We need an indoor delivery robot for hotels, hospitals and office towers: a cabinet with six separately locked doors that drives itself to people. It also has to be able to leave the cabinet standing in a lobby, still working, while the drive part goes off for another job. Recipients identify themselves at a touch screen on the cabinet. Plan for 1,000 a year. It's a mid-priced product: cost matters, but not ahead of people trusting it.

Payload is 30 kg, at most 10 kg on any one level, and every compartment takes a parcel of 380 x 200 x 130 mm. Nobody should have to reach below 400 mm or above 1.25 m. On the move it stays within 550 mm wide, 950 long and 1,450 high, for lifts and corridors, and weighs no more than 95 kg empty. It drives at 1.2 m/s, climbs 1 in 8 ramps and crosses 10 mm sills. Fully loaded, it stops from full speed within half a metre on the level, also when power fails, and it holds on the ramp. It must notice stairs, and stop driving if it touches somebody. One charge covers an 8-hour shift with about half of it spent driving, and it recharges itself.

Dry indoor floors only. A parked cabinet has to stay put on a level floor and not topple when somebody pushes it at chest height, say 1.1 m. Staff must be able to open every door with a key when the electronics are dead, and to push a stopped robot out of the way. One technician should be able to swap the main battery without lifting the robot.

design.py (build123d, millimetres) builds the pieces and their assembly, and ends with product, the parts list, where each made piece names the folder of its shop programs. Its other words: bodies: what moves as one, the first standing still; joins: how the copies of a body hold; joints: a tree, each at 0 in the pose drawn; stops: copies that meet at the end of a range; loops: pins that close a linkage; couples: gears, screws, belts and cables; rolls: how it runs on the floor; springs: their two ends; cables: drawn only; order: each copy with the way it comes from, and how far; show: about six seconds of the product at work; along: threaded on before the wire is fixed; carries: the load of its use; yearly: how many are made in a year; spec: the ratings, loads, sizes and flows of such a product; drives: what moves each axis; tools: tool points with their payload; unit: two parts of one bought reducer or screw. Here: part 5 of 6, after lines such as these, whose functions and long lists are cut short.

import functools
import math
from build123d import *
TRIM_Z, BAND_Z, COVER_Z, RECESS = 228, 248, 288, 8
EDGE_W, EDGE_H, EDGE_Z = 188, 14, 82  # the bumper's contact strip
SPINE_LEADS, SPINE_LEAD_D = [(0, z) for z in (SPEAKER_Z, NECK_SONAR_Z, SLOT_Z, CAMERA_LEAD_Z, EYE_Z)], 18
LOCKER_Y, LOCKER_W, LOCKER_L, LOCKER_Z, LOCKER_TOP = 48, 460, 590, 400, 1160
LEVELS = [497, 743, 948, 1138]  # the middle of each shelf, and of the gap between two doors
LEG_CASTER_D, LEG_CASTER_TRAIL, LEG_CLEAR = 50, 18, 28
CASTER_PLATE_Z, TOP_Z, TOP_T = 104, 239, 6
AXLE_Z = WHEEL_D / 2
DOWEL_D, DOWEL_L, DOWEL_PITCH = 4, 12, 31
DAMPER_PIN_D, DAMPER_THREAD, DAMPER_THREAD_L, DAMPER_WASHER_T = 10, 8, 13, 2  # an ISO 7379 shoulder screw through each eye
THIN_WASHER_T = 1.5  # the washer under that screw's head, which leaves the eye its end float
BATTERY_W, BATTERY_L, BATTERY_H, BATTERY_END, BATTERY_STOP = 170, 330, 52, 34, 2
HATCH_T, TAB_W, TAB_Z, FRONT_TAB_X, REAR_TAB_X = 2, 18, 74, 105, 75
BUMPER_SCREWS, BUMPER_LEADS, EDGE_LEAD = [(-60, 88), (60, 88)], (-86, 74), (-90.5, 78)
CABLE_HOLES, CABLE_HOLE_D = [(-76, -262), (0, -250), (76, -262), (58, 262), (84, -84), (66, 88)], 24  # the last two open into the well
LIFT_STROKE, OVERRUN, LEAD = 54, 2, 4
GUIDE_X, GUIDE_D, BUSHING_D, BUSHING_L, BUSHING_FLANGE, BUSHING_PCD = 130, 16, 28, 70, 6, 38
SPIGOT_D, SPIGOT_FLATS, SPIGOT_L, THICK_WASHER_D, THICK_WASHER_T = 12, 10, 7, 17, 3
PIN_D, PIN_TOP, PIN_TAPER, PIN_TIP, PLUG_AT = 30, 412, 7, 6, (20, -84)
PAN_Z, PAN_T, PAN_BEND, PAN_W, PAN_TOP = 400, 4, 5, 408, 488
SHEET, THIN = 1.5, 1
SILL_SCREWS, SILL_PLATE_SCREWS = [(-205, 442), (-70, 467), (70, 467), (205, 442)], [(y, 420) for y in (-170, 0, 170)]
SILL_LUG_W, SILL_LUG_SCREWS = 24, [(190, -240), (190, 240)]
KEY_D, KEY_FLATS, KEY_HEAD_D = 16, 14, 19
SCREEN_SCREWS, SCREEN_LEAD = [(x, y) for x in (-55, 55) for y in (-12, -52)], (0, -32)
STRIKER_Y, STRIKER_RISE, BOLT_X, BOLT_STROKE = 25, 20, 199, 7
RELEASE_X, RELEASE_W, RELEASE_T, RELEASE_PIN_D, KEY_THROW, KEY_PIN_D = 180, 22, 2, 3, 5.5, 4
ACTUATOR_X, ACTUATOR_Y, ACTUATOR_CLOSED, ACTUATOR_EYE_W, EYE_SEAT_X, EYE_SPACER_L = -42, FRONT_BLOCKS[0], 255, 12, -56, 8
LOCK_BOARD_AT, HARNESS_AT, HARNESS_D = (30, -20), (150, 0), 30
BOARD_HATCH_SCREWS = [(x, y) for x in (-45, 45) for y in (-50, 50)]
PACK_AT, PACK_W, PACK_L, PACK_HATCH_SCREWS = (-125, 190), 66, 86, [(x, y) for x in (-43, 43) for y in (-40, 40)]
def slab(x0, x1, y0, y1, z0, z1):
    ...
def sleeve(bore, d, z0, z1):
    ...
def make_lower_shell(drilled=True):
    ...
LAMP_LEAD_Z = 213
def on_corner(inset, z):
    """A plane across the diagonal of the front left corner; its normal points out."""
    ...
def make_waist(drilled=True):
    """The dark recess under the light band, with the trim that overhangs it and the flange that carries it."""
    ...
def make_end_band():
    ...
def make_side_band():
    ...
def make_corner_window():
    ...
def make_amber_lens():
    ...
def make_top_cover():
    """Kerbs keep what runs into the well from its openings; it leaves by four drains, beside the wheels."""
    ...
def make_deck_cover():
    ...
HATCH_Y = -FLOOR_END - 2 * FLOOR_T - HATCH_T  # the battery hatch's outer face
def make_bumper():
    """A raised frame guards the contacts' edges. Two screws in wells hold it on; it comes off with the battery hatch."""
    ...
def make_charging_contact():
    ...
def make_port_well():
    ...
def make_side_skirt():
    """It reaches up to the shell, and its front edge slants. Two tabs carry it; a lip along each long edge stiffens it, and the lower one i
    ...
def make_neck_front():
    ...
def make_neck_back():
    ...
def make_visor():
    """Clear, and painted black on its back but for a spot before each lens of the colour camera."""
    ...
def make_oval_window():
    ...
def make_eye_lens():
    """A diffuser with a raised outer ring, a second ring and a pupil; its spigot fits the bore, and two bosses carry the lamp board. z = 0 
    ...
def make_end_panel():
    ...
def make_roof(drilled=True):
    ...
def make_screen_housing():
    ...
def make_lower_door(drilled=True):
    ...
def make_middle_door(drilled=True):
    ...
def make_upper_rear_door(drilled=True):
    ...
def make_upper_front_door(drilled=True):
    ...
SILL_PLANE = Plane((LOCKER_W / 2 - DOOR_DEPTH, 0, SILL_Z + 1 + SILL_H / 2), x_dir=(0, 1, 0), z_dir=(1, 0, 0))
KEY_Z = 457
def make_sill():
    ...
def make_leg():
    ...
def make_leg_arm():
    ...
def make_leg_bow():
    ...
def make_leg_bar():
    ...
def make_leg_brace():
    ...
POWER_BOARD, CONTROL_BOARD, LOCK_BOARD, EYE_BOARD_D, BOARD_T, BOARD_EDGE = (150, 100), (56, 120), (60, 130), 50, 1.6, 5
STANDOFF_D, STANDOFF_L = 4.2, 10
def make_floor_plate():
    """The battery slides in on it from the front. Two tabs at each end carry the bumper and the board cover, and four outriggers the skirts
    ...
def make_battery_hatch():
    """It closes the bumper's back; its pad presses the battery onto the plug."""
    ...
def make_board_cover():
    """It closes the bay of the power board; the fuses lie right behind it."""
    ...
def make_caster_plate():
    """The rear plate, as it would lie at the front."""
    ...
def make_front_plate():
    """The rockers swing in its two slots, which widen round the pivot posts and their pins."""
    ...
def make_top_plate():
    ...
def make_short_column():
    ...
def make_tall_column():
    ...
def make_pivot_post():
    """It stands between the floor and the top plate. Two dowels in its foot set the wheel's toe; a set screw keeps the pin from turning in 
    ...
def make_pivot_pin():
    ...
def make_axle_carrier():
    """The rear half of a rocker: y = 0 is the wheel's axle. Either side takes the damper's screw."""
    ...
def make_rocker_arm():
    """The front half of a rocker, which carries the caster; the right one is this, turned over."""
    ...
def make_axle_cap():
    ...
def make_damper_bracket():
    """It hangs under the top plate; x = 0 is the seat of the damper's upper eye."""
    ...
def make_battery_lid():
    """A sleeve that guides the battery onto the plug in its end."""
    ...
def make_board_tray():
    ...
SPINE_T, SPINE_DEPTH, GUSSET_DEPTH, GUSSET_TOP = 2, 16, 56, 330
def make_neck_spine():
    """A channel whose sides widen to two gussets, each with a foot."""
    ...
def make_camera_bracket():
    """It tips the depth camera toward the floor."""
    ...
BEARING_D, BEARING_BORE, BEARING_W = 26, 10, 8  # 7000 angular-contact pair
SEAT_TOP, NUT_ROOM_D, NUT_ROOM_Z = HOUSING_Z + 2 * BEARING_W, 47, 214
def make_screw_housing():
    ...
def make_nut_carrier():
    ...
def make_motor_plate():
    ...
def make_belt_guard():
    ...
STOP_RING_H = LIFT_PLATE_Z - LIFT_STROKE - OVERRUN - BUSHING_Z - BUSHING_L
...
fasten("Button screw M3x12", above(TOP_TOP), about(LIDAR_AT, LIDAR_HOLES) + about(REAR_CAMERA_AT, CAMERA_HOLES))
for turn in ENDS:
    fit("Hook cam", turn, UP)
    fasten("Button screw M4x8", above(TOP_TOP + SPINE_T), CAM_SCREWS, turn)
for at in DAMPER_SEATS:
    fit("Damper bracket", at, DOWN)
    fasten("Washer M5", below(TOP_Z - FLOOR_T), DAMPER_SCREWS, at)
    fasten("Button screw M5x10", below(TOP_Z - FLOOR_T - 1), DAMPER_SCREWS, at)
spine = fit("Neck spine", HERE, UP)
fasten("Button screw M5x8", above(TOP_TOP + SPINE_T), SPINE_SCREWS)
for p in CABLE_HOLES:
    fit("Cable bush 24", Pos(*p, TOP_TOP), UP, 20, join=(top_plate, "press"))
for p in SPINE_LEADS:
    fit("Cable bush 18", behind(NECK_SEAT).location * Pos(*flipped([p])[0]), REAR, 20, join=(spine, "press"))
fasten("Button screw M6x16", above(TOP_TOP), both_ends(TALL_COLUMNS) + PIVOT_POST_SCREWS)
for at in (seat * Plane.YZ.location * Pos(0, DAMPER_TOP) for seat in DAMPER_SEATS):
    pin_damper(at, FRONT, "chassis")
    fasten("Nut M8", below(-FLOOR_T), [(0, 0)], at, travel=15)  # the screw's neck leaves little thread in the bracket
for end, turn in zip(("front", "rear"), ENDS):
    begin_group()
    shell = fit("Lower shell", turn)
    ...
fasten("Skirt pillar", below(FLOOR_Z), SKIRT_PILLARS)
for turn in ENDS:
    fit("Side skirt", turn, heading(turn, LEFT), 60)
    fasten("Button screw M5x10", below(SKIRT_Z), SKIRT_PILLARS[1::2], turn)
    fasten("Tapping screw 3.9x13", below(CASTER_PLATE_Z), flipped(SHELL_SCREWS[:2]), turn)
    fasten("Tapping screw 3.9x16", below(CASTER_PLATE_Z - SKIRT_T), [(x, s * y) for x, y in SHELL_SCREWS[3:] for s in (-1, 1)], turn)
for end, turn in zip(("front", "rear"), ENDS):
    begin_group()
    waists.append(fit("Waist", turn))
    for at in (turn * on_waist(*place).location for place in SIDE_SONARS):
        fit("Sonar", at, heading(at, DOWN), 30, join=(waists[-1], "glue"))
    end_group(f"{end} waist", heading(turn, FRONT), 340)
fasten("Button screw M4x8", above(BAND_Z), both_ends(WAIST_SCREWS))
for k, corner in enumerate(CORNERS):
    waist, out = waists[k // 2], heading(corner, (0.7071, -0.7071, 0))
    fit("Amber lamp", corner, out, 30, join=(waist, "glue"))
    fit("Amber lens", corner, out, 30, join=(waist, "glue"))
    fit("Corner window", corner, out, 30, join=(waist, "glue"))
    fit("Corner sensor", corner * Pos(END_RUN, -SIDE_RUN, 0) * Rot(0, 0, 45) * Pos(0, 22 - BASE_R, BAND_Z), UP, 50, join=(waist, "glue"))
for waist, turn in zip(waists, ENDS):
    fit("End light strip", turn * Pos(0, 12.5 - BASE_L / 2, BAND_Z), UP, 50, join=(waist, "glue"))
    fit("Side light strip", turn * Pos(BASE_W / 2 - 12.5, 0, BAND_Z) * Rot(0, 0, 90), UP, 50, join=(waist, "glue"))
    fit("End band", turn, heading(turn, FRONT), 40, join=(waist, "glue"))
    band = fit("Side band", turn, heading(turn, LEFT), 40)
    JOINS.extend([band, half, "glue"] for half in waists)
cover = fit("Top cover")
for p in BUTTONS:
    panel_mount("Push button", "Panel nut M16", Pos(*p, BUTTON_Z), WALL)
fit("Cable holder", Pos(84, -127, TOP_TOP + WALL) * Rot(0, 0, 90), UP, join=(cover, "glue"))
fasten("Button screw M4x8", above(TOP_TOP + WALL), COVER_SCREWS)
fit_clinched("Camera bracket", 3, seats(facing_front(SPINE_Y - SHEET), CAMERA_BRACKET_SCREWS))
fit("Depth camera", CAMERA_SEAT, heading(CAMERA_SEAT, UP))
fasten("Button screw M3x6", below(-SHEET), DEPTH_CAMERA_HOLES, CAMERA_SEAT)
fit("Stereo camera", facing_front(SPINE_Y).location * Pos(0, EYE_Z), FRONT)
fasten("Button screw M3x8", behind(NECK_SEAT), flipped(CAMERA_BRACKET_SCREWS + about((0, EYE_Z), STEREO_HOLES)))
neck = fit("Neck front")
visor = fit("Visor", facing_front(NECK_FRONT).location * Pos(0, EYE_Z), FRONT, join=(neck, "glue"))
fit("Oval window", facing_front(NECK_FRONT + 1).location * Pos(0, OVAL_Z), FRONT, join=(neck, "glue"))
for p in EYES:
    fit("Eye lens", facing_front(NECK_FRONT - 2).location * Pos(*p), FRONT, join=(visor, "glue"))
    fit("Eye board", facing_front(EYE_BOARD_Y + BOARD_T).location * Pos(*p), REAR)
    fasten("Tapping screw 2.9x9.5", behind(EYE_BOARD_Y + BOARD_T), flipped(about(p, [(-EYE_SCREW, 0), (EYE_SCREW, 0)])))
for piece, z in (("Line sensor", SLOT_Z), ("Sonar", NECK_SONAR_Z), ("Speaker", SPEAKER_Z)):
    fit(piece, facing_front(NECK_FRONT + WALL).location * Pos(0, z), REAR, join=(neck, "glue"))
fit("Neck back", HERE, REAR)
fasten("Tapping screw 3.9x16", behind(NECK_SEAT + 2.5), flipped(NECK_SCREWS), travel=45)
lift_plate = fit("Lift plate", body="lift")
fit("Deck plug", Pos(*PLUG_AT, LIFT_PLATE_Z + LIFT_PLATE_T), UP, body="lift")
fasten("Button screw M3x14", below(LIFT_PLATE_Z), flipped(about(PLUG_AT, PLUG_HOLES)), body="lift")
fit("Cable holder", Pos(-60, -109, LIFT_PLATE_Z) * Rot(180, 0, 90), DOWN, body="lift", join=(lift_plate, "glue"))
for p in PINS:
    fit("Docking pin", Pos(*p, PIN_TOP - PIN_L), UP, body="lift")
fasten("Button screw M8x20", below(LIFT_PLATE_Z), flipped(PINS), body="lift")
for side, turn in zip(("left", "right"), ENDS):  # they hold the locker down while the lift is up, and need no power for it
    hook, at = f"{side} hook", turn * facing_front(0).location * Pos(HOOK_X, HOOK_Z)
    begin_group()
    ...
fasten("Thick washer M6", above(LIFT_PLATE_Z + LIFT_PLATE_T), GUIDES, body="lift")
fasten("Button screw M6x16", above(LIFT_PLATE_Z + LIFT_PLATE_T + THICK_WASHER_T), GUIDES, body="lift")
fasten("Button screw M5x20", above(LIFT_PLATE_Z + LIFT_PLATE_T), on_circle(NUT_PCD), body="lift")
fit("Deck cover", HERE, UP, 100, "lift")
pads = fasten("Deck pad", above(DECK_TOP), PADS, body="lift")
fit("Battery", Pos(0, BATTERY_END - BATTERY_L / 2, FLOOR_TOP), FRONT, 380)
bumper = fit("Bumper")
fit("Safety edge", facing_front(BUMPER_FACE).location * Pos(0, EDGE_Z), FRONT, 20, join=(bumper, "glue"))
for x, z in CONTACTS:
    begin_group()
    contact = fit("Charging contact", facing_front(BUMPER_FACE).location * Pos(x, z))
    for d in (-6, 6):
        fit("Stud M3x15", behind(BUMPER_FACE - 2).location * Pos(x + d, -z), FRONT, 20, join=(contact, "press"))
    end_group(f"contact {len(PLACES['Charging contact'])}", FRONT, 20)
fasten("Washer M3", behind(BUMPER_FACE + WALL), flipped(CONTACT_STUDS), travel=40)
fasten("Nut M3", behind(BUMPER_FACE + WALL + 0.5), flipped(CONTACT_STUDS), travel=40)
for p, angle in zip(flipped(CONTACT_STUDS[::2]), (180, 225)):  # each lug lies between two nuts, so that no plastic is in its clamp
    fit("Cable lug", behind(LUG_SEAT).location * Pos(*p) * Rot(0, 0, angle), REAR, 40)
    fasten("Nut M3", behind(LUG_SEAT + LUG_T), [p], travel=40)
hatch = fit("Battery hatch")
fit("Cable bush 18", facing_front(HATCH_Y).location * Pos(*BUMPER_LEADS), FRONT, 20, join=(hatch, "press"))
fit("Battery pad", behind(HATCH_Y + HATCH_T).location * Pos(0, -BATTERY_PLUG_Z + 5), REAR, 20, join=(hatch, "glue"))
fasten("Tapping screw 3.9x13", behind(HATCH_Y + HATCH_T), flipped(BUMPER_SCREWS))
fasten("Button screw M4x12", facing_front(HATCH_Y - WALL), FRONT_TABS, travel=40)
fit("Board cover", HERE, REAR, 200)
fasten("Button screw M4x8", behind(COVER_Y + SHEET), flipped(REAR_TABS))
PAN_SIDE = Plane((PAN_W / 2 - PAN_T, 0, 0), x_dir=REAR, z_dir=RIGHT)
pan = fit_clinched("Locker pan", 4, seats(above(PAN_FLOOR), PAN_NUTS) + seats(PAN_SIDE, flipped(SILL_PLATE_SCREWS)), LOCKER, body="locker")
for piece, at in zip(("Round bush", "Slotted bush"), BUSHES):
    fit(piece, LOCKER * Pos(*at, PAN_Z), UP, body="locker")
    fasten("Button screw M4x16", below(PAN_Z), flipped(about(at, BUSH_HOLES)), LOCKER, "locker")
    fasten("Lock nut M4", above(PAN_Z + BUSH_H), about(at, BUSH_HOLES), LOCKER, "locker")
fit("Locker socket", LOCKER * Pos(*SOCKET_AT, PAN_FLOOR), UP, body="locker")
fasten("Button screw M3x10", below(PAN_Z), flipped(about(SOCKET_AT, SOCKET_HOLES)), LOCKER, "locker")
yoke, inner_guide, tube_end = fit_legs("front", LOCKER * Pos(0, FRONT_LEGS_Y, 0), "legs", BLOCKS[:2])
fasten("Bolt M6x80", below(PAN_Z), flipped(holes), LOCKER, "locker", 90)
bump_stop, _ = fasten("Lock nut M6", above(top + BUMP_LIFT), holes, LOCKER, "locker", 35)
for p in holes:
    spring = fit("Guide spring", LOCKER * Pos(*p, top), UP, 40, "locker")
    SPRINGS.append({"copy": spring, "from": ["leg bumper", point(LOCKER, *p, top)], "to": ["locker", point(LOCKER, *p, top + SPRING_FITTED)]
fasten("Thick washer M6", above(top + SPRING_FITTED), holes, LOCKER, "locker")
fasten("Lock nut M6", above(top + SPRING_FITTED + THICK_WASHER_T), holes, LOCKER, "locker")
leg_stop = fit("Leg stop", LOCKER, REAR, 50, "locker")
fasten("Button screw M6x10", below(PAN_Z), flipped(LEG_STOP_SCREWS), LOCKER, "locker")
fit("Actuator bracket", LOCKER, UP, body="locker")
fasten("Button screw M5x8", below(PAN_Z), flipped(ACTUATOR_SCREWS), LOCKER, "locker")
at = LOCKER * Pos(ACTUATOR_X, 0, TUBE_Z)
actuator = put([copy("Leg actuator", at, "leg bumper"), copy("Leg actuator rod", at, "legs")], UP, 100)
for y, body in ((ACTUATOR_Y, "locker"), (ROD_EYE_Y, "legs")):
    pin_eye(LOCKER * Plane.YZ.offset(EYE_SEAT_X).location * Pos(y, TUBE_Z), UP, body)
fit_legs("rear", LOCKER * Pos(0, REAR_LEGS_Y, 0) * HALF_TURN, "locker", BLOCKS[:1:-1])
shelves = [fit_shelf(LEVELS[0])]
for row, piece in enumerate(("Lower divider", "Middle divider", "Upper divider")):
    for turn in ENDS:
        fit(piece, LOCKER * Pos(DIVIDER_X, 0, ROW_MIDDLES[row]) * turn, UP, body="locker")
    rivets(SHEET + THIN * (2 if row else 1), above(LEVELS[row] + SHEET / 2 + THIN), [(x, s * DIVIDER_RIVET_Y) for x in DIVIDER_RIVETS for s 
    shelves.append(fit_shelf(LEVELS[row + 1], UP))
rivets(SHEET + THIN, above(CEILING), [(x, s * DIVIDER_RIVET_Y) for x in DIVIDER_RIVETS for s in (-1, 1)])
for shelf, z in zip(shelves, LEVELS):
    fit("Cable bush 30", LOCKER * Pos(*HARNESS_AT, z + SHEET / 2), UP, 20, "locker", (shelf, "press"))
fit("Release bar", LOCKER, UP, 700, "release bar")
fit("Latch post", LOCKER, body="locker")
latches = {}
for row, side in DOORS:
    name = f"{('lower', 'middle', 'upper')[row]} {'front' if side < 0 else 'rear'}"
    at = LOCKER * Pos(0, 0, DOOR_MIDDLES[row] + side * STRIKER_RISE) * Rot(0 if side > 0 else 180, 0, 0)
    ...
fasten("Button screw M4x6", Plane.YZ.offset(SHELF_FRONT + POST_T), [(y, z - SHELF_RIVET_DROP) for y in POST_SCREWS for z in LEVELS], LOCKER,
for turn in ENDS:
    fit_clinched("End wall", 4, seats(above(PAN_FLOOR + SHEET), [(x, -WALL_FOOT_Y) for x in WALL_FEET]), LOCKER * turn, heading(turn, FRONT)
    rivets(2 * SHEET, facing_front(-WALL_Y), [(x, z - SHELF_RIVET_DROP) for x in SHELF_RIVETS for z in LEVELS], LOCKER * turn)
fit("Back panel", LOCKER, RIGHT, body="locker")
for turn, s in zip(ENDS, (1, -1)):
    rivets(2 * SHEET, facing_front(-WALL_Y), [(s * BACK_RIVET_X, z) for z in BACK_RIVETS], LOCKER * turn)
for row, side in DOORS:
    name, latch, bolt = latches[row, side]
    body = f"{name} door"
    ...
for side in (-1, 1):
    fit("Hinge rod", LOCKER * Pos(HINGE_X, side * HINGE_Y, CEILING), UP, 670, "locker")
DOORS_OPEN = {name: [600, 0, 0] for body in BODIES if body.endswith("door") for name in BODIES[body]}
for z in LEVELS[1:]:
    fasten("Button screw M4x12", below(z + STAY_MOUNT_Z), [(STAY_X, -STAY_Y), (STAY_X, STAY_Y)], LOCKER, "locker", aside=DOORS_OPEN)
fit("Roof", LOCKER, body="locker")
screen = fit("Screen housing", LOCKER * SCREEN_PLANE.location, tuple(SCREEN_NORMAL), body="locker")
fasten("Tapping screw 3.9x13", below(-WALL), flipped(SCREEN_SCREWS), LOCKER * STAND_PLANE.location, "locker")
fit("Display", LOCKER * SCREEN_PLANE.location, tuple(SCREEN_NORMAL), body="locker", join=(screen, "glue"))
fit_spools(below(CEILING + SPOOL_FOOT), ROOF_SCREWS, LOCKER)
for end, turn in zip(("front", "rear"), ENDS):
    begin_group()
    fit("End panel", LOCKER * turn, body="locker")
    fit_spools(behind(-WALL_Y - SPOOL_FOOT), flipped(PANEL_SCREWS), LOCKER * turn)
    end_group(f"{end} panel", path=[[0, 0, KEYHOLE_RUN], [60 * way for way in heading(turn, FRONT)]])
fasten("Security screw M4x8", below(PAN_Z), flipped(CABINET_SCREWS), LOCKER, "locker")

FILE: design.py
fit("Sill", LOCKER * SILL_PLANE.location, body="locker")
fit("Sill plate", LOCKER, RIGHT, 50, "locker")
fasten("Tapping screw 3.9x13", PAN_SIDE.offset(-PAN_T), flipped(SILL_SCREWS), LOCKER, "locker")
at = LOCKER * Plane.YZ.offset(LOCKER_W / 2).location * Pos(0, KEY_Z)
fit("Key spacer", at * Pos(0, 0, -KEY_SPACER_L), LEFT, 40, "locker")  # the lock's nut clamps steel only
key_lock, key_plug = put([copy("Key lock", at, "locker"), copy("Key plug", at, "key")], LEFT, 70)
fit("Panel nut M16", at * Pos(0, 0, -KEY_SPACER_L - HATCH_T) * Rot(180, 0, 0), RIGHT, 60, "locker")
joint("key", "hinge", "locker", point(at, 0, 0, -KEY_L / 2), LEFT, range=[0, 180], holds_by=[key_plug, key_lock],
      after={f"{name} latch": BOLT_STROKE for name, _, _ in latches.values()})
joint("release bar", "slide", "locker", point(LOCKER, RELEASE_X + RELEASE_T / 2, 0, LEVELS[1]), UP)
LOOPS.append({"between": ["release bar", "key"], "type": "slot", "at": point(LOCKER, RELEASE_X + RELEASE_T / 2, 0, KEY_Z - KEY_THROW), "axis": list(LEFT), "along": list(REAR)})
end_group("sill", LEFT)
fasten("Button screw M4x6", above(LEVELS[0] + SHEET / 2), SILL_LUG_SCREWS, LOCKER, "locker", aside=DOORS_OPEN)
fasten("Security screw M4x8", Plane.YZ.offset(PAN_W / 2 + HATCH_T), SILL_PLATE_SCREWS, LOCKER, "locker")
at = LOCKER * Pos(*LOCK_BOARD_AT, PAN_Z)
begin_group()
fit_board("Lock board", LOCK_BOARD, (0, 0), fit("Board hatch", at, body="locker"), -HATCH_T, at, "locker")
end_group("lock board", DOWN, 40)
fasten("Security screw M4x8", below(-HATCH_T), BOARD_HATCH_SCREWS, at, "locker")
at = LOCKER * Pos(*PACK_AT, PAN_Z)
begin_group()
fit("Pack hatch", at, body="locker")
fit("Locker battery", at, UP, body="locker")
fasten("Button screw M3x8", below(-HATCH_T), PACK_HOLES, at, "locker")
end_group("locker battery", DOWN, 50)
fasten("Security screw M4x8", below(-HATCH_T), PACK_HATCH_SCREWS, at, "locker")
end_group("locker", path=[[0, 0, LIFT_STROKE - LEG_CLEAR], [-600, 0, 0]])  # the lift is down for this, and so the hooks are open


def copies(piece, shape):
    return [place * shape for place in PLACES[piece]]


if __name__ == "__main__":
    assembly = Compound(children=[
        *copies("Floor plate", make_floor_plate()),  # Floor plate
        *copies("Standoff M3x10", sleeve(3, STANDOFF_D, 0, STANDOFF_L)),  # Standoff M3x10
        *copies("Power board", make_power_board()),  # Power board
        *copies("Button screw M3x6", button_screw(3, 6)),  # Button screw M3x6
        *copies("Lift driver", make_lift_driver()),  # Lift driver
        *copies("Button screw M4x10", button_screw(4, 10)),  # Button screw M4x10
        *copies("Converter", make_converter()),  # Converter
        *copies("Battery lid", make_battery_lid()),  # Battery lid
        *copies("Battery stop", slab(-75, 75, -5, 5, 0, BATTERY_STOP)),  # Battery stop
        *copies("Battery plug", make_battery_plug()),  # Battery plug
        *copies("Button screw M4x6", button_screw(4, 6)),  # Button screw M4x6
        *copies("Droop buffer", buffer("Droop buffer")),  # Droop buffer
        *copies("Bump buffer", buffer("Bump buffer")),  # Bump buffer
        *copies("Axle carrier", make_axle_carrier()),  # Axle carrier
        *copies("Pivot bush", make_pivot_bush()),  # Pivot bush
        *copies("Pivot pin", make_pivot_pin()),  # Pivot pin
        *copies("Pivot post", make_pivot_post()),  # Pivot post
        *copies("Stop collar", make_stop_collar()),  # Stop collar
        *copies("Button screw M6x16", button_screw(6, 16)),  # Button screw M6x16
        *copies("Set screw M4x6", set_screw(4, 6)),  # Set screw M4x6
        *copies("Hub stator", make_hub_stator()),  # Hub stator
        *copies("Hub rotor", make_hub_rotor()),  # Hub rotor
        *copies("Tyre", make_tyre()),  # Tyre
        *copies("Hub brake", make_hub_brake()),  # Hub brake
        *copies("Hub brake disc", make_hub_brake_disc()),  # Hub brake disc
        *copies("Hub bearing inner ring", sleeve(17, 22.8, 0, 10)),  # Hub bearing inner ring
        *copies("Hub bearing outer ring", sleeve(22.9, 35, 0, 10)),  # Hub bearing outer ring
        *copies("Axle cap", make_axle_cap()),  # Axle cap
        *copies("Button screw M5x16", button_screw(5, 16)),  # Button screw M5x16
        *copies("Rocker arm", make_rocker_arm()),  # Rocker arm
        *copies("Button screw M6x35", button_screw(6, 35)),  # Button screw M6x35
        *copies("Dowel 4x12", dowel(DOWEL_D, DOWEL_L)),  # Dowel 4x12
        *copies("Damper", make_damper()),  # Damper
        *copies("Damper rod", make_damper_rod()),  # Damper rod
        *copies("Nylon washer M10", sleeve(10.5, 20, 0, DAMPER_WASHER_T)),  # Nylon washer M10
        *copies("Thin washer M10", sleeve(10.5, 20, 0, THIN_WASHER_T)),  # Thin washer M10
        *copies("Shoulder screw 10x16", make_damper_screw()),  # Shoulder screw 10x16
        *copies("Nut M8", hex_nut(8, 13, 6.8)),  # Nut M8
        *copies("Caster mount", make_caster_mount()),  # Caster mount
        *copies("Caster fork", make_caster_fork()),  # Caster fork
        *copies("Caster wheel", make_caster_wheel()),  # Caster wheel
        *copies("Button screw M6x12", button_screw(6, 12)),  # Button screw M6x12
        *copies("Short column", make_short_column()),  # Short column
        *copies("Front plate", make_front_plate()),  # Front plate
        *copies("Wheel driver", make_wheel_driver()),  # Wheel driver
        *copies("Tall cable holder", cable_holder(50)),  # Tall cable holder
        *copies("Cliff sensor", make_cliff_sensor()),  # Cliff sensor
        *copies("Button screw M3x10", button_screw(3, 10)),  # Button screw M3x10
        *copies("Shell socket", make_shell_socket()),  # Shell socket
        *copies("Tall column", make_tall_column()),  # Tall column
        *copies("Caster plate", make_caster_plate()),  # Caster plate
        *copies("Clinch nut M6", clinch_nut(6)),  # Clinch nut M6
        *copies("Reserve battery", make_reserve_battery()),  # Reserve battery
        *copies("Board tray", make_board_tray()),  # Board tray
        *copies("Control board", make_control_board()),  # Control board
        *copies("Computer", make_computer()),  # Computer
        *copies("Button screw M4x8", button_screw(4, 8)),  # Button screw M4x8
        *copies("Top plate", make_top_plate()),  # Top plate
        *copies("Screw housing", make_screw_housing()),  # Screw housing
        *copies("Cap screw M5x16", cap_screw(5, 16)),  # Cap screw M5x16
        *copies("Ball screw", make_ball_screw()),  # Ball screw
        *copies("Ball nut", make_ball_nut()),  # Ball nut
        *copies("Nut carrier", make_nut_carrier()),  # Nut carrier
        *copies("Cap screw M4x16", cap_screw(4, 16)),  # Cap screw M4x16

        *copies("Thrust collar", sleeve(BEARING_BORE, 14, 0, NUT_ROOM_Z - SEAT_TOP)),  # Thrust collar
        *copies("Thrust bearing inner ring", sleeve(BEARING_BORE, 15.1, 0, BEARING_W)),  # Thrust bearing inner ring
        *copies("Thrust bearing outer ring", outer_ring()),  # Thrust bearing outer ring
        *copies("Lock nut", hex_nut(10, 16, 5)),  # Lock nut
        *copies("Motor plate", make_motor_plate()),  # Motor plate
        *copies("Button screw M5x12", button_screw(5, 12)),  # Button screw M5x12
        *copies("Lift motor", make_lift_motor()),  # Lift motor
        *copies("Lift motor shaft", make_lift_motor_shaft()),  # Lift motor shaft
        *copies("Button screw M4x12", button_screw(4, 12)),  # Button screw M4x12
        *copies("Motor pulley", make_motor_pulley()),  # Motor pulley
        *copies("Screw pulley", make_screw_pulley()),  # Screw pulley
        *copies("Belt", make_belt()),  # Belt
        *copies("Belt guard", make_belt_guard()),  # Belt guard
        *copies("Guide bushing", make_guide_bushing()),  # Guide bushing
        *copies("Guide post", make_guide_post()),  # Guide post
        *copies("Stop ring", sleeve(GUIDE_D - 1, BUSHING_D, 0, STOP_RING_H)),  # Stop ring
        *copies("Sensor bracket", make_sensor_bracket()),  # Sensor bracket
        *copies("Limit sensor", make_limit_sensor()),  # Limit sensor
        *copies("Button screw M3x8", button_screw(3, 8)),  # Button screw M3x8
        *copies("Lidar", make_lidar()),  # Lidar
        *copies("Rear camera", make_rear_camera()),  # Rear camera
        *copies("Button screw M3x12", button_screw(3, 12)),  # Button screw M3x12
        *copies("Hook cam", make_hook_cam()),  # Hook cam
        *copies("Damper bracket", make_damper_bracket()),  # Damper bracket
        *copies("Washer M5", sleeve(5.3, 10, 0, 1)),  # Washer M5
        *copies("Button screw M5x10", button_screw(5, 10)),  # Button screw M5x10
        *copies("Neck spine", make_neck_spine()),  # Neck spine
        *copies("Button screw M5x8", button_screw(5, 8)),  # Button screw M5x8
        *copies("Cable bush 24", cable_bush(CABLE_HOLE_D, TOP_T)),  # Cable bush 24
        *copies("Cable bush 18", cable_bush(SPINE_LEAD_D, SPINE_T)),  # Cable bush 18
        *copies("Lower shell", make_lower_shell()),  # Lower shell
        *copies("Sonar", make_sonar()),  # Sonar
        *copies("Stop button body", make_stop_button_body()),  # Stop button body
        *copies("Stop button head", make_stop_button_head()),  # Stop button head
        *copies("Stop button nut", hex_nut(22, 27, 4)),  # Stop button nut
        *copies("Port well", make_port_well()),  # Port well
        *copies("Main switch", make_main_switch()),  # Main switch
        *copies("Charging socket", panel_part(16, 16, 19, 5)),  # Charging socket
        *copies("Panel nut M16", hex_nut(16, 19, 3)),  # Panel nut M16
        *copies("Shell plug", make_shell_plug()),  # Shell plug
        *copies("Tapping screw 3.9x13", tapping_screw(3.9, 13)),  # Tapping screw 3.9x13
        *copies("Service socket", make_service_socket()),  # Service socket
        *copies("Network socket", panel_part(16, 16, 19, 5)),  # Network socket
        *copies("Skirt pillar", make_skirt_pillar()),  # Skirt pillar
        *copies("Side skirt", make_side_skirt()),  # Side skirt
        *copies("Tapping screw 3.9x16", tapping_screw(3.9, 16)),  # Tapping screw 3.9x16
        *copies("Waist", make_waist()),  # Waist
        *copies("Amber lamp", make_amber_lamp()),  # Amber lamp
        *copies("Amber lens", make_amber_lens()),  # Amber lens
        *copies("Corner window", make_corner_window()),  # Corner window
        *copies("Corner sensor", make_corner_sensor()),  # Corner sensor
        *copies("End light strip", led_strip(300)),  # End light strip
        *copies("Side light strip", led_strip(500)),  # Side light strip
        *copies("End band", make_end_band()),  # End band
        *copies("Side band", make_side_band()),  # Side band
        *copies("Top cover", make_top_cover()),  # Top cover
        *copies("Push button", panel_part(16, 22, 22, 2.5)),  # Push button
        *copies("Cable holder", cable_holder(25)),  # Cable holder
        *copies("Camera bracket", make_camera_bracket()),  # Camera bracket
        *copies("Clinch nut M3", clinch_nut(3)),  # Clinch nut M3
        *copies("Depth camera", make_depth_camera()),  # Depth camera
        *copies("Stereo camera", make_stereo_camera()),  # Stereo camera
        *copies("Neck front", make_neck_front()),  # Neck front
        *copies("Visor", make_visor()),  # Visor
        *copies("Oval window", make_oval_window()),  # Oval window
        *copies("Eye lens", make_eye_lens()),  # Eye lens
        *copies("Eye board", make_eye_board()),  # Eye board
        *copies("Tapping screw 2.9x9.5", tapping_screw(2.9, 9.5)),  # Tapping screw 2.9x9.5
        *copies("Line sensor", make_line_sensor()),  # Line sensor
        *copies("Speaker", make_speaker()),  # Speaker
        *copies("Neck back", make_neck_back()),  # Neck back
        *copies("Lift plate", make_lift_plate()),  # Lift plate
        *copies("Deck plug", make_deck_plug()),  # Deck plug
        *copies("Button screw M3x14", button_screw(3, 14)),  # Button screw M3x14
        *copies("Docking pin", make_docking_pin()),  # Docking pin
        *copies("Button screw M8x20", button_screw(8, 20)),  # Button screw M8x20
        *copies("Hook bracket", make_hook_bracket()),  # Hook bracket
        *copies("Hook", make_hook()),  # Hook
        *copies("Dowel 8x20", dowel(8, 20)),  # Dowel 8x20
        *copies("Shoulder screw 8x6", shoulder_screw(HOOK_SHOULDER)),  # Shoulder screw 8x6
        *copies("Thick washer M6", sleeve(6.4, THICK_WASHER_D, 0, THICK_WASHER_T)),  # Thick washer M6
        *copies("Button screw M5x20", button_screw(5, 20)),  # Button screw M5x20
        *copies("Deck cover", make_deck_cover()),  # Deck cover
        *copies("Deck pad", make_deck_pad()),  # Deck pad
        *copies("Battery", make_battery()),  # Battery
        *copies("Bumper", make_bumper()),  # Bumper
        *copies("Safety edge", make_safety_edge()),  # Safety edge
        *copies("Charging contact", make_charging_contact()),  # Charging contact
        *copies("Stud M3x15", stud(3, 15)),  # Stud M3x15
        *copies("Washer M3", sleeve(3.2, 7, 0, 0.5)),  # Washer M3
        *copies("Nut M3", hex_nut(3, 5.5, 2.4)),  # Nut M3
        *copies("Cable lug", make_cable_lug()),  # Cable lug
        *copies("Battery hatch", make_battery_hatch()),  # Battery hatch
        *copies("Battery pad", slab(-65, 65, -12, 12, 0, BATTERY_END - BATTERY_L - HATCH_Y - HATCH_T)),  # Battery pad
        *copies("Board cover", make_board_cover()),  # Board cover
        *copies("Locker pan", make_locker_pan()),  # Locker pan
        *copies("Clinch nut M4", clinch_nut(4)),  # Clinch nut M4
        *copies("Round bush", make_round_bush()),  # Round bush
        *copies("Button screw M4x16", button_screw(4, 16)),  # Button screw M4x16
        *copies("Lock nut M4", lock_nut(4)),  # Lock nut M4
        *copies("Slotted bush", make_slotted_bush()),  # Slotted bush
        *copies("Locker socket", make_locker_socket()),  # Locker socket
        *copies("Leg", make_leg()),  # Leg
        *copies("Leg brace", make_leg_brace()),  # Leg brace
        *copies("Leg arm", make_leg_arm()),  # Leg arm
        *copies("Leg bar", make_leg_bar()),  # Leg bar
        *copies("Leg bow", make_leg_bow()),  # Leg bow
        *copies("Tube plug", make_tube_plug()),  # Tube plug
        *copies("Leg caster stem", make_leg_caster_stem()),  # Leg caster stem
        *copies("Leg caster body", make_leg_caster_body()),  # Leg caster body
        *copies("Leg caster wheels", make_leg_caster_wheels()),  # Leg caster wheels
        *copies("Leg guide", make_leg_guide()),  # Leg guide
        *copies("Leg yoke", make_leg_yoke()),  # Leg yoke
        *copies("Button screw M10x20", button_screw(10, 20)),  # Button screw M10x20
        *copies("Button screw M6x60", button_screw(6, 60)),  # Button screw M6x60
        *copies("Lock nut M6", lock_nut(6)),  # Lock nut M6
        *copies("Bump switch", make_bump_switch()),  # Bump switch
        *copies("Tapping screw 2.9x19", tapping_screw(2.9, 19)),  # Tapping screw 2.9x19
        *copies("Bolt M6x80", hexagon_bolt(6, 80, 10, 4)),  # Bolt M6x80
        *copies("Guide spring", make_guide_spring()),  # Guide spring
        *copies("Leg stop", make_leg_stop()),  # Leg stop
        *copies("Button screw M6x10", button_screw(6, 10)),  # Button screw M6x10
        *copies("Actuator bracket", make_actuator_bracket()),  # Actuator bracket
        *copies("Leg actuator", make_leg_actuator()),  # Leg actuator
        *copies("Leg actuator rod", make_leg_actuator_rod()),  # Leg actuator rod
        *copies("Eye spacer", sleeve(8.2, 14, 0, EYE_SPACER_L)),  # Eye spacer
        *copies("Shoulder screw 8x20", shoulder_screw(EYE_SHOULDER)),  # Shoulder screw 8x20
        *copies("Button screw M6x45", button_screw(6, 45)),  # Button screw M6x45
        *copies("Bottom shelf", make_bottom_shelf()),  # Bottom shelf
        *copies("Shelf", make_shelf()),  # Shelf
        *copies("Stay bracket", make_stay_bracket()),  # Stay bracket
        *copies("Lower divider", make_lower_divider()),  # Lower divider
        *copies("Rivet 4x2.5", rivet(2.5)),  # Rivet 4x2.5
        *copies("Middle divider", make_middle_divider()),  # Middle divider
        *copies("Rivet 4x3.5", rivet(3.5)),  # Rivet 4x3.5
        *copies("Upper divider", make_upper_divider()),  # Upper divider
        *copies("Ceiling", make_ceiling()),  # Ceiling
        *copies("Cable bush 30", cable_bush(HARNESS_D, SHEET)),  # Cable bush 30
        *copies("Release bar", make_release_bar()),  # Release bar
        *copies("Latch post", make_latch_post()),  # Latch post
        *copies("Latch", make_latch()),  # Latch
        *copies("Latch bolt", make_latch_bolt()),  # Latch bolt
        *copies("End wall", make_end_wall()),  # End wall
        *copies("Rivet 4x3", rivet(3)),  # Rivet 4x3
        *copies("Back panel", make_back_panel()),  # Back panel
        *copies("Lower door", make_lower_door()),  # Lower door
        *copies("Door bush", make_door_bush()),  # Door bush
        *copies("Lower liner", make_lower_liner()),  # Lower liner
        *copies("Stay foot", make_stay_foot()),  # Stay foot
        *copies("Stay arm", make_stay_arm()),  # Stay arm
        *copies("Stay mount", make_stay_mount()),  # Stay mount
        *copies("Middle door", make_middle_door()),  # Middle door
        *copies("Middle liner", make_middle_liner()),  # Middle liner
        *copies("Upper front door", make_upper_front_door()),  # Upper front door
        *copies("Upper liner", make_upper_liner()),  # Upper liner
        *copies("Upper rear door", make_upper_rear_door()),  # Upper rear door
        *copies("Hinge rod", make_hinge_rod()),  # Hinge rod
        *copies("Roof", make_roof()),  # Roof
        *copies("Screen housing", make_screen_housing()),  # Screen housing
        *copies("Display", make_display()),  # Display
        *copies("Spool", make_spool()),  # Spool
        *copies("End panel", make_end_panel()),  # End panel
        *copies("Security screw M4x8", security_screw(4, 8)),  # Security screw M4x8
        *copies("Sill", make_sill()),  # Sill
        *copies("Key spacer", sleeve(KEY_D + 0.2, KEY_HEAD_D, 0, KEY_SPACER_L)),  # Key spacer
        *copies("Key lock", make_key_lock()),  # Key lock
        *copies("Key plug", make_key_plug()),  # Key plug
        *copies("Sill plate", make_sill_plate()),  # Sill plate
        *copies("Board hatch", make_board_hatch()),  # Board hatch
        *copies("Lock board", make_lock_board()),  # Lock board
        *copies("Pack hatch", make_pack_hatch()),  # Pack hatch
        *copies("Locker battery", make_locker_battery()),  # Locker battery
    ])

WHITE, BLACK, WHITE_PAINT = "#e6e6e4 plastic", "#16171a plastic", "#e6e6e4 paint"
STEEL, ALU, ALU_SHEET = "mild steel S235", "aluminium 6061-T6", "aluminium 5052-H32"
HUB_MOTOR = "hub motor 24 V 250 W, 170 mm, direct drive, with spring-applied 12 N m brake, Hall sensors and 4096-count encoder"
CASTER, LEG_CASTER = "swivel caster 75 mm, 40 kg, plate 60 x 60", "twin-wheel swivel caster 50 mm, 30 kg, M10 stem, with a friction brake that slips at 4 N"
DAMPER = "hydraulic damper, 40 stroke, 150 between eyes of 10 bore, 3 N s/mm both ways"
BALL_SCREW, THRUST_BEARING = "ball screw SFU1204 with nut", "angular-contact ball bearing 7000"
LIFT_MOTOR = "brushless gear motor 24 V 60 W, planetary 10:1, with power-off brake and encoder"
LATCH = "solenoid cabinet latch 12 V 1.5 A pulse, with return spring, ejector, release pin and feedback switch"
ACTUATOR = "linear actuator 12 V 12 W, 150 stroke, 255 between eyes, self-locking, with limit switches and potentiometer"
STAY, KEY_LOCK = "sliding door stay, 230 long", "cam lock 16 mm with double-D barrel, 180 degrees with end stops, with drive pin"
STOP_BUTTON = "emergency stop button 22 mm, twist release, two NC contacts 24 V 3 A"
COARSE = {3: 0.5, 4: 0.7, 5: 0.8, 6: 1, 8: 1.25, 10: 1.5}


def thread(d, start, end, male=False, pitch=None):
    return {"male": male, "d": d, "pitch": pitch or COARSE[d], "from": list(start), "to": list(end)}


def tapped(points, d, z=0, depth=8):
    return [thread(d, (x, y, z), (x, y, z + depth)) for x, y in points]


def made(name, material, finish):
    return {name: {"folder": name.lower().replace(" ", "_"), "material": material, "finish": finish}}


def bought(name, sold_as, material, finish, grams, threads=None):
    return {name: {"bought": sold_as, "material": material, "finish": finish, "grams": grams, **({"threads": threads} if threads else {})}}


# ---- Harness
# Fixed runs are tied every 100 to columns, plates and each other, and have 100 of slack at bumper, tray, hatch and latch post; ties and slack are left out
BEND = 3.5  # bend radius, in cable diameters
POWER_LEAD, PLUS_LEAD, SIGNAL_LEAD = "black rubber", "red plastic", "grey plastic"

def on(name, *xyz):
    """A point of a copy, given in its piece's own frame."""
    piece, number = name.rsplit("-", 1)
    return point(PLACES[piece][int(number) - 1], *xyz)


def socket(piece, name, number=1):
    return on(f"{piece}-{number}", *SOCKETS[piece][name][:2], HEIGHTS[piece] - SOCKET_DEPTH)


def power(name, pin=0):
    return on("Power board-1", POWER_PLUGS[name][0] + pin, POWER_PLUGS[name][1], BOARD_T)


def control(name):
    return on("Control board-1", *CONTROL_PLUGS[name], BOARD_T)


def lock(name):
    return on("Lock board-1", *LOCK_PLUGS[name], BOARD_T)


def eye(number, name):
    return on(f"Eye board-{number}", *EYE_PLUGS[name], 0)


def amber(number):
    return on(f"Amber lamp-{number}", *on_corner(RECESS, LAMP_LEAD_Z).origin)


def run(d, body, *corners):
    """A length of cable that is tied to one body: its points and headings, each corner rounded to the bend radius."""
    corners = [Vector(*corner) for corner in corners]
    ways = [(b - a).normalized() for a, b in zip(corners, corners[1:])]
    marks = [(corners[0], ways[0])]
    for corner, before, after in zip(corners[1:], ways, ways[1:]):
        half = math.radians(before.get_angle(after)) / 2
        tangent, sag = BEND * d * math.tan(half), BEND * d * (1 / math.cos(half) - 1)
        if (corner - before * tangent - marks[-1][0]).length > 1:
            marks.append((corner - before * tangent, before))
        if half > math.pi / 6:
            marks.append((corner + (after - before).normalized() * sag, (before + after).normalized()))
        marks.append((corner + after * tangent, after))
    marks.append((corners[-1], ways[-1]))
    return [[body, [round(v, 2) for v in at], [round(v, 4) for v in way]] for at, way in marks]


def lead(d, finish, *corners, body="chassis"):
    return {"d": d, "finish": finish, "through": run(d, body, *corners)}


def flexing(d, *runs):
    """A cable that hangs free between its runs (body, corners ...)."""
    return {"d": d, "finish": POWER_LEAD, "through": [mark for body, *corners in runs for mark in run(d, body, *corners)]}


# Rails
#   25.6 V pack: battery, 30 A fuse on the power board. Charged at 29.2 V, 7 A from the contacts or the socket, each through a diode and a 10 A fuse of its own.
#   25.6 V switched: 5 A fuse and main switch, to the converter and, by a 2 A self-resetting fuse, the two channels of the stop loop. Either stop button opens both.
#   25.6 V drive: relays K1 and K2 in series, 30 A, one on each channel, to the wheel driver, and by a 10 A fuse to the lift driver. They close only after a press of the start button,
#     K1 first, so that the drivers charge through a resistor. Their coils return through a transistor that the safety edge and the front legs' bump switch turn off, past the processor.
#   25.6 V brakes, 1.1 A: from channel A through relay K4, which closes with K2. A stop, a bump or a loss of power lets the wheels' brakes and the lift's fall in.
#     At rest K4 gives them to the release button, fed by a 2 A self-resetting fuse from the pack, a charger or, with a flat pack, the reserve battery, ahead of main switch and stop buttons: while it is held, the robot can be pushed.
#   12 V, 10 A: converter, to computer and control board; from there by self-resetting fuses to the lamps, the limit sensors and the deck plug, whose pins are dead until the locker is seated.
#   12 V legs: from the deck's supply through relay K3, which closes with K2, so that a stop halts the leg actuator too.
#   12 V locker: its own battery, charged from the deck, through a switch on the lock board. The deck's supply or the screen's wake key turns it on; parked, the board turns it off after a minute.
#   5 V, 1 A and 3.3 V: control board, to the range sensors and its chips. The computer's USB ports feed lidar and cameras; it drives its own fan and the speaker.
# Drivers and inputs
#   Hub motors with Hall sensors, encoders and brakes: wheel driver, 15 A each and 30 A peak, one hybrid cable each through the axle.
#   Lift motor: lift driver, 8 A peak; its brake and encoder: the same driver, by a second cable. Limit sensors, safety edge and, by way of lock board and deck, bump switch: control board.
#   Sonars, corner sensors, line sensor, cliff sensors and battery gauge: the control board's RS485 bus. Start button, band, amber lamps and eyes: control board. Release button: power board.
#   The depth camera finds a stair ahead at full speed, and the cliff sensors up to 1 m/s; the robot reverses at 0.3 m/s at most.
#   It keeps to 0.8 m/s near mapped stairs or if the depth camera fails, and slows to 0.3 m/s when the lidar sees anything within 0.8 m ahead.
#   Latches with their feedback switches: lock board, 1.5 A each, one at a time. Leg actuator: its H-bridge, limited to 0.8 A, and an input for the potentiometer. Screen: lock board.
#   What a lower shell carries is wired to one plug, which mates as the shell goes on.
CABLES = [
    # Hub motors with their brakes: the span to the holder follows the rocker
    *(flexing(6, (f"{side} suspension", on(f"Hub stator-{k}", 0, 0, AXLE_END), (s * 97, 0, AXLE_Z), (s * 97, 0, 158), (s * 97, -28, 158)),
              ("chassis", (s * 44, -85, 158), (s * 44, -136, 158), socket("Wheel driver", f"{side} motor"))) for k, side, s in ((1, "left", 1), (2, "right", -1))),
    # Pack and drive power
    lead(7, POWER_LEAD, socket("Battery plug", "power"), (-10, 90, 74), (-10, 106, 90), (-10, 220, 90), (24, 254, 90), power("battery")),
    lead(7, POWER_LEAD, power("wheel driver"), (56, 178, 104), (56, 28, 104), (56, 28, 168), (56, -136, 168), (0, -136, 168), socket("Wheel driver", "power")),
    lead(4, POWER_LEAD, power("brakes"), (-38, 176, 90), (-38, 58, 90), (-38, -6, 154), (-38, -176, 154), (-22, -192, 154), (-44, -214, 154), socket("Wheel driver", "brakes")),
    lead(5, POWER_LEAD, power("lift driver"), (58, 252, 96), (-64, 130, 96), (-64, 100, 96), socket("Lift driver", "power")),
    lead(5, POWER_LEAD, power("converter"), (-32, 222, 102), (62, 222, 102), (62, 100, 102), socket("Converter", "in")),
    lead(5, POWER_LEAD, socket("Converter", "control"), (62, 144, 96), (28, 110, 96), (28, 110, 122), (28, 140, 152), (64, 140, 152), control("supply")),
    lead(4, POWER_LEAD, socket("Converter", "computer"), (26, 144, 100), (48, 122, 100), (48, 122, 162), (8, 162, 162), (8, 240, 162), socket("Computer", "power")),
    lead(4, POWER_LEAD, socket("Reserve battery", "plug"), (128, 132, 156), (82, 112, 156), (82, 112, 88), (82, 202, 88), (64, 220, 88), power("reserve")),
    # Bumper
    lead(3, POWER_LEAD, on("Cable lug-1", LUG_L, 0, 2), (-90, -326, 62), (-90, -314, 74), (-90, 212, 74), (-78, 212, 86), (-60, 212, 86), power("contacts", -2)),
    lead(3, PLUS_LEAD, on("Cable lug-2", LUG_L, 0, 2), (-8, -326, 78), (-72, -326, 78), (-90, -308, 78), (-90, 178, 78), (-56, 212, 78), power("contacts", 2)),
    lead(2, SIGNAL_LEAD, on("Safety edge-1", EDGE_LEAD[0], EDGE_LEAD[1] - EDGE_Z, 0), (-90, -312, 78), (-102, -300, 78), (-90, -288, 78), (-90, -288, 102), (-90, 122, 102),
         (44, 122, 102), (44, 122, 146), (44, 208, 146), control("edge")),
    # In each shell, to its plug
    lead(4, POWER_LEAD, on("Main switch-1", 0, 0, -17), (172, -158, 162), (172, -314, 162), (36, -314, 162), socket("Shell plug", "switch")),
    lead(5, POWER_LEAD, on("Charging socket-1", 0, 0, -16), (166, -126, 162), (166, -306, 162), (36, -306, 162), socket("Shell plug", "inlet")),
    lead(4, SIGNAL_LEAD, on("Stop button body-1", 0, 0, -44), (-166, -152, 150), (-166, -306, 150), (-150, -306, 166), (24, -306, 166), socket("Shell plug", "stop")),
    lead(3, SIGNAL_LEAD, on("Sonar-1", 12, 0, -12), (-98, -302, 180), (24, -302, 180), (24, -314, 168), socket("Shell plug", "sonars")),
    lead(3, SIGNAL_LEAD, on("Sonar-1", -12, 0, -12), (-122, -298, 180), (98, -298, 180), on("Sonar-2", -12, 0, -12)),
    lead(4, POWER_LEAD, on("Service socket-1", 0, 0, -14), (-170, 158, 162), (-170, 314, 162), (-36, 314, 162), socket("Shell plug", "switch", 2)),
    lead(4, POWER_LEAD, on("Network socket-1", 0, 0, -16), (-166, 126, 162), (-166, 306, 162), (-36, 306, 162), socket("Shell plug", "inlet", 2)),
    lead(4, SIGNAL_LEAD, on("Stop button body-2", 0, 0, -44), (166, 152, 150), (166, 306, 150), (150, 306, 166), (-24, 306, 166), socket("Shell plug", "stop", 2)),
    lead(3, SIGNAL_LEAD, on("Sonar-3", 12, 0, -12), (98, 302, 180), (-24, 302, 180), (-24, 314, 168), socket("Shell plug", "sonars", 2)),
    lead(3, SIGNAL_LEAD, on("Sonar-3", -12, 0, -12), (122, 298, 180), (-98, 298, 180), on("Sonar-4", -12, 0, -12)),
    # From the shells' sockets
    lead(5, POWER_LEAD, socket("Shell socket", "inlet"), (38, -278, 166), (-46, -194, 166), (-46, 112, 166), (-46, 112, 82), (-46, 212, 82), power("charger")),
    lead(4, POWER_LEAD, socket("Shell socket", "switch"), (38, -290, 156), (-10, -290, 156), (-10, -32, 156), (-30, -32, 136), (-30, 118, 136), (-30, 118, 104), (-30, 238, 104),
         power("main switch")),
    lead(4, SIGNAL_LEAD, socket("Shell socket", "stop"), (22, -278, 160), (22, -42, 160), (-58, -42, 160), (-58, 112, 160), (-58, 112, 80), (-58, 194, 80), power("front stop")),
    lead(4, SIGNAL_LEAD, socket("Shell socket", "stop", 2), (-22, 278, 158), (-76, 278, 158), (-76, 118, 158), (-76, 118, 78), (-76, 162, 78), (-58, 180, 78), power("rear stop")),
    lead(3, SIGNAL_LEAD, socket("Shell socket", "sonars"), (22, -290, 148), (22, -264, 174), (46, -264, 174), (46, 200, 174), (28, 200, 156), (44, 200, 140),
         control("front sonars")),
    lead(3, SIGNAL_LEAD, socket("Shell socket", "sonars", 2), (-22, 290, 154), (44, 290, 154), (44, 232, 154), control("rear sonars")),
    lead(4, POWER_LEAD, socket("Shell socket", "switch", 2), (-38, 290, 162), (-68, 290, 162), (-68, 256, 162), (-52, 240, 162), socket("Computer", "service")),
    lead(4, POWER_LEAD, socket("Shell socket", "inlet", 2), (-38, 278, 148), (-38, 264, 162), (-38, 240, 162), (-72, 240, 162), socket("Computer", "network")),
    # Lift
    lead(5, POWER_LEAD, on("Lift motor-1", 28.5, 0, 218), (50, 88, 218), (50, 88, 120), (-24, 88, 120), (-24, 88, 94), (-24, 100, 82), socket("Lift driver", "motor")),
    lead(4, SIGNAL_LEAD, on("Lift motor-1", 21, 0, 299), (64, 88, 300), (64, 88, 94), (-24, 88, 94), (-24, 144, 94), socket("Lift driver", "brake and encoder")),
    lead(3, SIGNAL_LEAD, on("Limit sensor-1", 11, 0, 9), (106, 160, 228), (82, 160, 228), control("upper limit")),
    lead(3, SIGNAL_LEAD, on("Limit sensor-2", 11, 0, 9), (106, 176, 176), (106, 176, 152), (82, 152, 152), control("lower limit")),
    # To the deck, in a loop that follows the lift
    flexing(6, ("chassis", control("deck"), (64, 244, 218), (64, 96, 218), (84, 76, 218), (84, -84, 218), (84, -84, 273), (84, -170, 273), (60, -170, 273)),
            ("lift", (-60, -113, 337), (-60, PLUG_AT[1], 337), (*PLUG_AT, 337), on("Deck plug-1", 0, 0, 0))),
    # Buses
    lead(4, SIGNAL_LEAD, control("sense"), (44, 160, 136), (28, 160, 152), (28, 122, 152), (-16, 122, 152), (-16, 122, 98), (-16, 174, 98), power("sense")),
    lead(3, SIGNAL_LEAD, control("battery"), (44, 152, 142), (12, 120, 142), (12, 60, 142), (12, 60, 74), socket("Battery plug", "data")),
    lead(3, SIGNAL_LEAD, control("wheel driver"), (44, 168, 142), (68, 168, 142), (68, -202, 142), (68, -214, 154), (44, -214, 154), socket("Wheel driver", "bus")),
    lead(3, SIGNAL_LEAD, control("lift driver"), (44, 176, 142), (32, 164, 142), (32, 152, 142), (32, 116, 106), (-64, 116, 106), (-64, 144, 106), socket("Lift driver", "bus")),
    lead(3, SIGNAL_LEAD, control("computer"), (44, 192, 136), (8, 192, 172), (8, 150, 172), socket("Computer", "control")),
    # Computer
    lead(4, POWER_LEAD, on("Stereo camera-1", 0, 0, 0), (0, -274, 656), (0, -274, 364), (0, -286, 352), (0, -286, 276), (0, -246, 236), (0, -30, 236), (-32, -30, 204),
         (-32, 150, 204), (-12, 150, 184), socket("Computer", "stereo camera")),
    lead(4, POWER_LEAD, on("Depth camera-1", 0, 0, 0), (0, -282, 594), (32, -282, 594), (32, -282, 274), (32, -244, 274), (-32, -244, 210), (-32, 150, 210),
         socket("Computer", "depth camera")),
    lead(4, SIGNAL_LEAD, on("Speaker-1", 0, 0, -16), (0, -278, 436), (-32, -278, 436), (-32, -278, 324), (-32, -256, 302), (-72, -256, 302), (-72, -256, 166), (-72, 150, 166),
         socket("Computer", "speaker")),
    lead(4, POWER_LEAD, on("Lidar-1", 0, 26, -16), (0, -30, 224), (-52, -30, 172), (-52, 150, 172), socket("Computer", "lidar")),
    lead(4, POWER_LEAD, on("Rear camera-1", 0, 12, 24), (0, 240, 216), (0, 240, 166), (-12, 240, 154), socket("Computer", "rear camera")),
    # Range sensors, from one to the next
    lead(3, SIGNAL_LEAD, control("front cliff"), (44, 184, 146), (152, 76, 146), (152, 40, 182), (152, -262, 182), (146, -280, 164), socket("Cliff sensor", "in", 2)),
    lead(3, SIGNAL_LEAD, socket("Cliff sensor", "out", 2), (154, -284, 144), (138, -266, 144), (-138, -266, 144), (-154, -284, 144), socket("Cliff sensor", "in")),
    lead(3, SIGNAL_LEAD, control("rear cliff"), (82, 224, 148), (154, 224, 148), (154, 284, 148), socket("Cliff sensor", "in", 3)),
    lead(3, SIGNAL_LEAD, socket("Cliff sensor", "out", 3), (146, 280, 136), (130, 264, 136), (-130, 264, 136), (-146, 280, 136), socket("Cliff sensor", "in", 4)),
    lead(3, SIGNAL_LEAD, control("side sonars"), (82, 176, 208), (122, 216, 208), on("Sonar-8", 12, 0, -12)),
    lead(3, SIGNAL_LEAD, on("Sonar-8", -12, 0, -12), (170, 192, 208), (170, -124, 208), on("Sonar-5", 12, 0, -12)),
    lead(3, SIGNAL_LEAD, on("Sonar-5", -12, 0, -12), (-26, -148, 208), (-26, -240, 208), (-192, -240, 208), (-192, -216, 208), on("Sonar-6", 12, 0, -12)),
    lead(3, SIGNAL_LEAD, on("Sonar-6", -12, 0, -12), (-170, -192, 208), (-170, 124, 208), on("Sonar-7", 12, 0, -12)),
    lead(3, SIGNAL_LEAD, control("ranging"), (82, 216, 198), (52, 216, 198), (52, 284, 266), (-172, 284, 266), on("Corner sensor-3", -6, 7, 18)),
    lead(3, SIGNAL_LEAD, on("Corner sensor-3", 6, 7, 18), (-182, 278, 266), (166, 278, 266), on("Corner sensor-4", 6, 7, 18)),
    lead(3, SIGNAL_LEAD, on("Corner sensor-4", -6, 7, 18), (182, 278, 266), (182, 226, 266), (206, 226, 266), (206, -250, 266), (180, -276, 266), on("Corner sensor-1", 6, 7, 18)),
    lead(3, SIGNAL_LEAD, on("Corner sensor-1", -6, 7, 18), (176, -288, 266), (46, -288, 266), (38, -296, 266), (-156, -296, 266), (-178, -274, 266),
         on("Corner sensor-2", -6, 7, 18)),
    lead(3, SIGNAL_LEAD, on("Corner sensor-2", 6, 7, 18), (-170, -282, 266), (-170, -282, 322), (-40, -282, 322), (-40, -282, 466), (-40, -274, 474), (-40, -274, 492),
         (-4, -274, 492), on("Sonar-9", -4, 0, -12)),
    lead(3, SIGNAL_LEAD, on("Sonar-9", 4, 0, -12), (4, -288, 492), (4, -288, 536), on("Line sensor-1", 4, 0, -12)),
    # Buttons and lamps
    lead(3, SIGNAL_LEAD, control("buttons"), (82, 168, 236), (70, 156, 236), (70, -260, 236), (70, -260, 308), (120, -260, 308), (132, -248, 308), on("Push button-2", 4, 0, -22)),
    lead(4, POWER_LEAD, on("Push button-1", 0, 0, -22), (-128, -248, 306), (-80, -264, 306), (-80, -264, 176), (-84, 110, 176), (-84, 110, 92), (-84, 176, 92), (-69, 204, 92), power("release")),
    lead(4, SIGNAL_LEAD, control("eyes"), (82, 184, 220), (100, 166, 220), (100, 104, 220), (90, 80, 204), (90, -230, 204), (100, -266, 220), (42, -266, 278), (42, -294, 278), (42, -294, 644), (58, -278, 644), (92, -278, 644),
         eye(2, "in")),
    lead(4, SIGNAL_LEAD, eye(2, "out"), (92, -280, 668), (-92, -280, 668), eye(1, "out")),
    lead(4, SIGNAL_LEAD, control("band"), (82, 208, 226), (60, 230, 226), (60, 268, 226), (60, 268, 254), on("End light strip-2", -60, 2.5, 6)),
    lead(4, SIGNAL_LEAD, on("End light strip-2", -140, 2.5, 6), (140, 268, 254), (218, 268, 254), on("Side light strip-1", 250, 0, 6)),
    lead(4, SIGNAL_LEAD, on("Side light strip-1", -250, 0, 6), (218, -280, 254), (140, -280, 254), on("End light strip-1", 140, 2.5, 6)),
    lead(4, SIGNAL_LEAD, on("End light strip-1", -140, 2.5, 6), (-140, -268, 254), (-218, -268, 254), on("Side light strip-2", 250, 0, 6)),
    lead(4, SIGNAL_LEAD, control("front left amber"), (82, 192, 212), (198, 192, 212), (198, -268, 212), (182, -284, 212), amber(1)),
    lead(4, SIGNAL_LEAD, control("front right amber"), (44, 216, 212), (-198, 216, 212), (-198, -268, 212), (-182, -284, 212), amber(2)),
    lead(4, SIGNAL_LEAD, control("rear right amber"), (44, 224, 212), (-122, 224, 212), amber(3)),
    lead(4, SIGNAL_LEAD, control("rear left amber"), (82, 200, 212), (192, 200, 212), (192, 294, 212), amber(4)),
    # Locker
    lead(5, POWER_LEAD, on("Locker socket-1", 0, 0, 10), (20, -84, 438), (56, -84, 438), (56, -54, 438), (30, -28, 438), lock("socket"), body="locker"),
    lead(5, POWER_LEAD, socket("Locker battery", "plug"), (-126, 208, 470), (50, 32, 470), (50, -18, 470), lock("pack"), body="locker"),
    flexing(4, ("leg bumper", on("Leg actuator-1", 0, ACTUATOR_Y + 103, 24), (-42, -70, 454)), ("locker", (-42, -30, 454), (-42, -6, 454), (10, -6, 454), lock("actuator"))),
    flexing(3, ("leg bumper", on("Bump switch-1", 0, 8, 5), (-132, -58, 432)), ("locker", (-132, -58, 450), (-132, -58, 464), (-33, -58, 464), (8, -17, 464), lock("bump"))),
    lead(5, POWER_LEAD, on("Display-1", *SCREEN_LEAD, -11), (142, 48, 1193), (142, 48, 446), (104, 86, 446), (30, 86, 446), lock("display"), body="locker"),
    lead(4, SIGNAL_LEAD, on("Latch-1", STRIKER_TIP - 8, -18, 0), (148, 66, 600), (148, 66, 514), (148, -2, 446), (52, -2, 446), lock("latch 1"), body="locker"),
    lead(4, SIGNAL_LEAD, on("Latch-2", STRIKER_TIP - 8, -18, 0), (152, 30, 640), (152, 46, 624), (152, 46, 446), (118, 12, 446), (52, 12, 446), lock("latch 2"), body="locker"),
    lead(4, SIGNAL_LEAD, on("Latch-3", STRIKER_TIP - 8, -18, 0), (148, 66, 826), (148, 38, 826), (148, 38, 484), (52, 38, 484), (52, 38, 438), (52, 26, 426), lock("latch 3"),
         body="locker"),
    lead(4, SIGNAL_LEAD, on("Latch-4", STRIKER_TIP - 8, -18, 0), (158, 30, 866), (158, 46, 850), (158, 46, 446), (90, 46, 446), (74, 62, 446), (52, 40, 446), lock("latch 4"),
         body="locker"),

    lead(4, SIGNAL_LEAD, on("Latch-5", STRIKER_TIP - 8, -18, 0), (142, 66, 1022), (142, 66, 962), (142, 54, 950), (142, 54, 452), (52, 54, 452), lock("latch 5"), body="locker"),
    lead(4, SIGNAL_LEAD, on("Latch-6", STRIKER_TIP - 8, -18, 0), (154, 30, 1062), (154, 56, 1036), (154, 56, 484), (154, 68, 472), (154, 68, 452), (52, 68, 452), lock("latch 6"),
         body="locker"),
]

UPPER_DOOR, LOWER_DOOR = "upper front", "lower rear"
product = {
    "name": "Indoor delivery robot with a six-door locker",
    "yearly": 1000,
    "pieces": {
        **made("Floor plate", STEEL, "#26282b paint"),
        **made("Power board", "FR4", "green plastic"),
        **made("Bumper", "ABS", BLACK),
        **made("Charging contact", "brass C260", "nickel"),
        **made("Axle carrier", ALU, "aluminium"),
        **made("Axle cap", STEEL, "zinc steel"),
        **made("Pivot pin", "stainless steel 303", "stainless steel"),
        **made("Pivot post", ALU, "aluminium"),
        **made("Rocker arm", ALU, "aluminium"),
        **made("Damper bracket", STEEL, "zinc steel"),
        **made("Front plate", STEEL, "#26282b paint"),
        **made("Board cover", ALU_SHEET, "#26282b paint"),
        **made("Short column", ALU, "aluminium"),
        **made("Caster plate", STEEL, "#26282b paint"),
        **made("Tall column", ALU, "aluminium"),
        **made("Battery lid", STEEL, "zinc steel"),
        **made("Board tray", ALU_SHEET, "aluminium"),
        **made("Control board", "FR4", "green plastic"),
        **made("Top plate", ALU, "aluminium"),
        **made("Screw housing", ALU, "aluminium"),
        **made("Nut carrier", ALU, "aluminium"),
        **made("Motor plate", STEEL, "zinc steel"),
        **made("Belt guard", "ABS", BLACK),
        **made("Guide post", "hardened shaft steel", "steel"),
        **made("Stop collar", STEEL, "zinc steel"),
        **made("Sensor bracket", STEEL, "zinc steel"),
        **made("Neck spine", STEEL, "zinc steel"),
        **made("Camera bracket", STEEL, "zinc steel"),
        **made("Lower shell", "ABS", WHITE),
        **made("Port well", "ABS", BLACK),
        **made("Side skirt", ALU_SHEET, "#b4b6ba paint"),
        **made("Waist", "ABS", "#4a4e54 plastic"),
        **made("Amber lens", "PC", "#e8862a plastic"),
        **made("Corner window", "PC", BLACK),
        **made("End band", "PC", "#1f74d0 plastic"),
        **made("Side band", "PC", "#1f74d0 plastic"),
        **made("Top cover", "ABS", WHITE),
        **made("Neck front", "ABS", WHITE),
        **made("Visor", "acrylic", BLACK),
        **made("Oval window", "acrylic", BLACK),
        **made("Eye lens", "PC", "#2a9fd8 plastic"),
        **made("Eye board", "FR4", "green plastic"),
        **made("Neck back", "ABS", WHITE),
        **made("Lift plate", ALU, "aluminium"),
        **made("Docking pin", "stainless steel 303", "stainless steel"),
        **made("Hook", STEEL, "zinc steel"),
        **made("Hook bracket", STEEL, "zinc steel"),
        **made("Hook cam", STEEL, "zinc steel"),
        **made("Deck cover", "ABS", BLACK),
        **made("Battery hatch", ALU_SHEET, "#26282b paint"),
        **made("Locker pan", ALU_SHEET, "#26282b paint"),
        **made("Round bush", "acetal (POM)", BLACK),
        **made("Slotted bush", "acetal (POM)", BLACK),
        **made("Leg", STEEL, WHITE_PAINT),
        **made("Leg brace", STEEL, WHITE_PAINT),
        **made("Leg arm", STEEL, WHITE_PAINT),
        **made("Leg bar", STEEL, WHITE_PAINT),
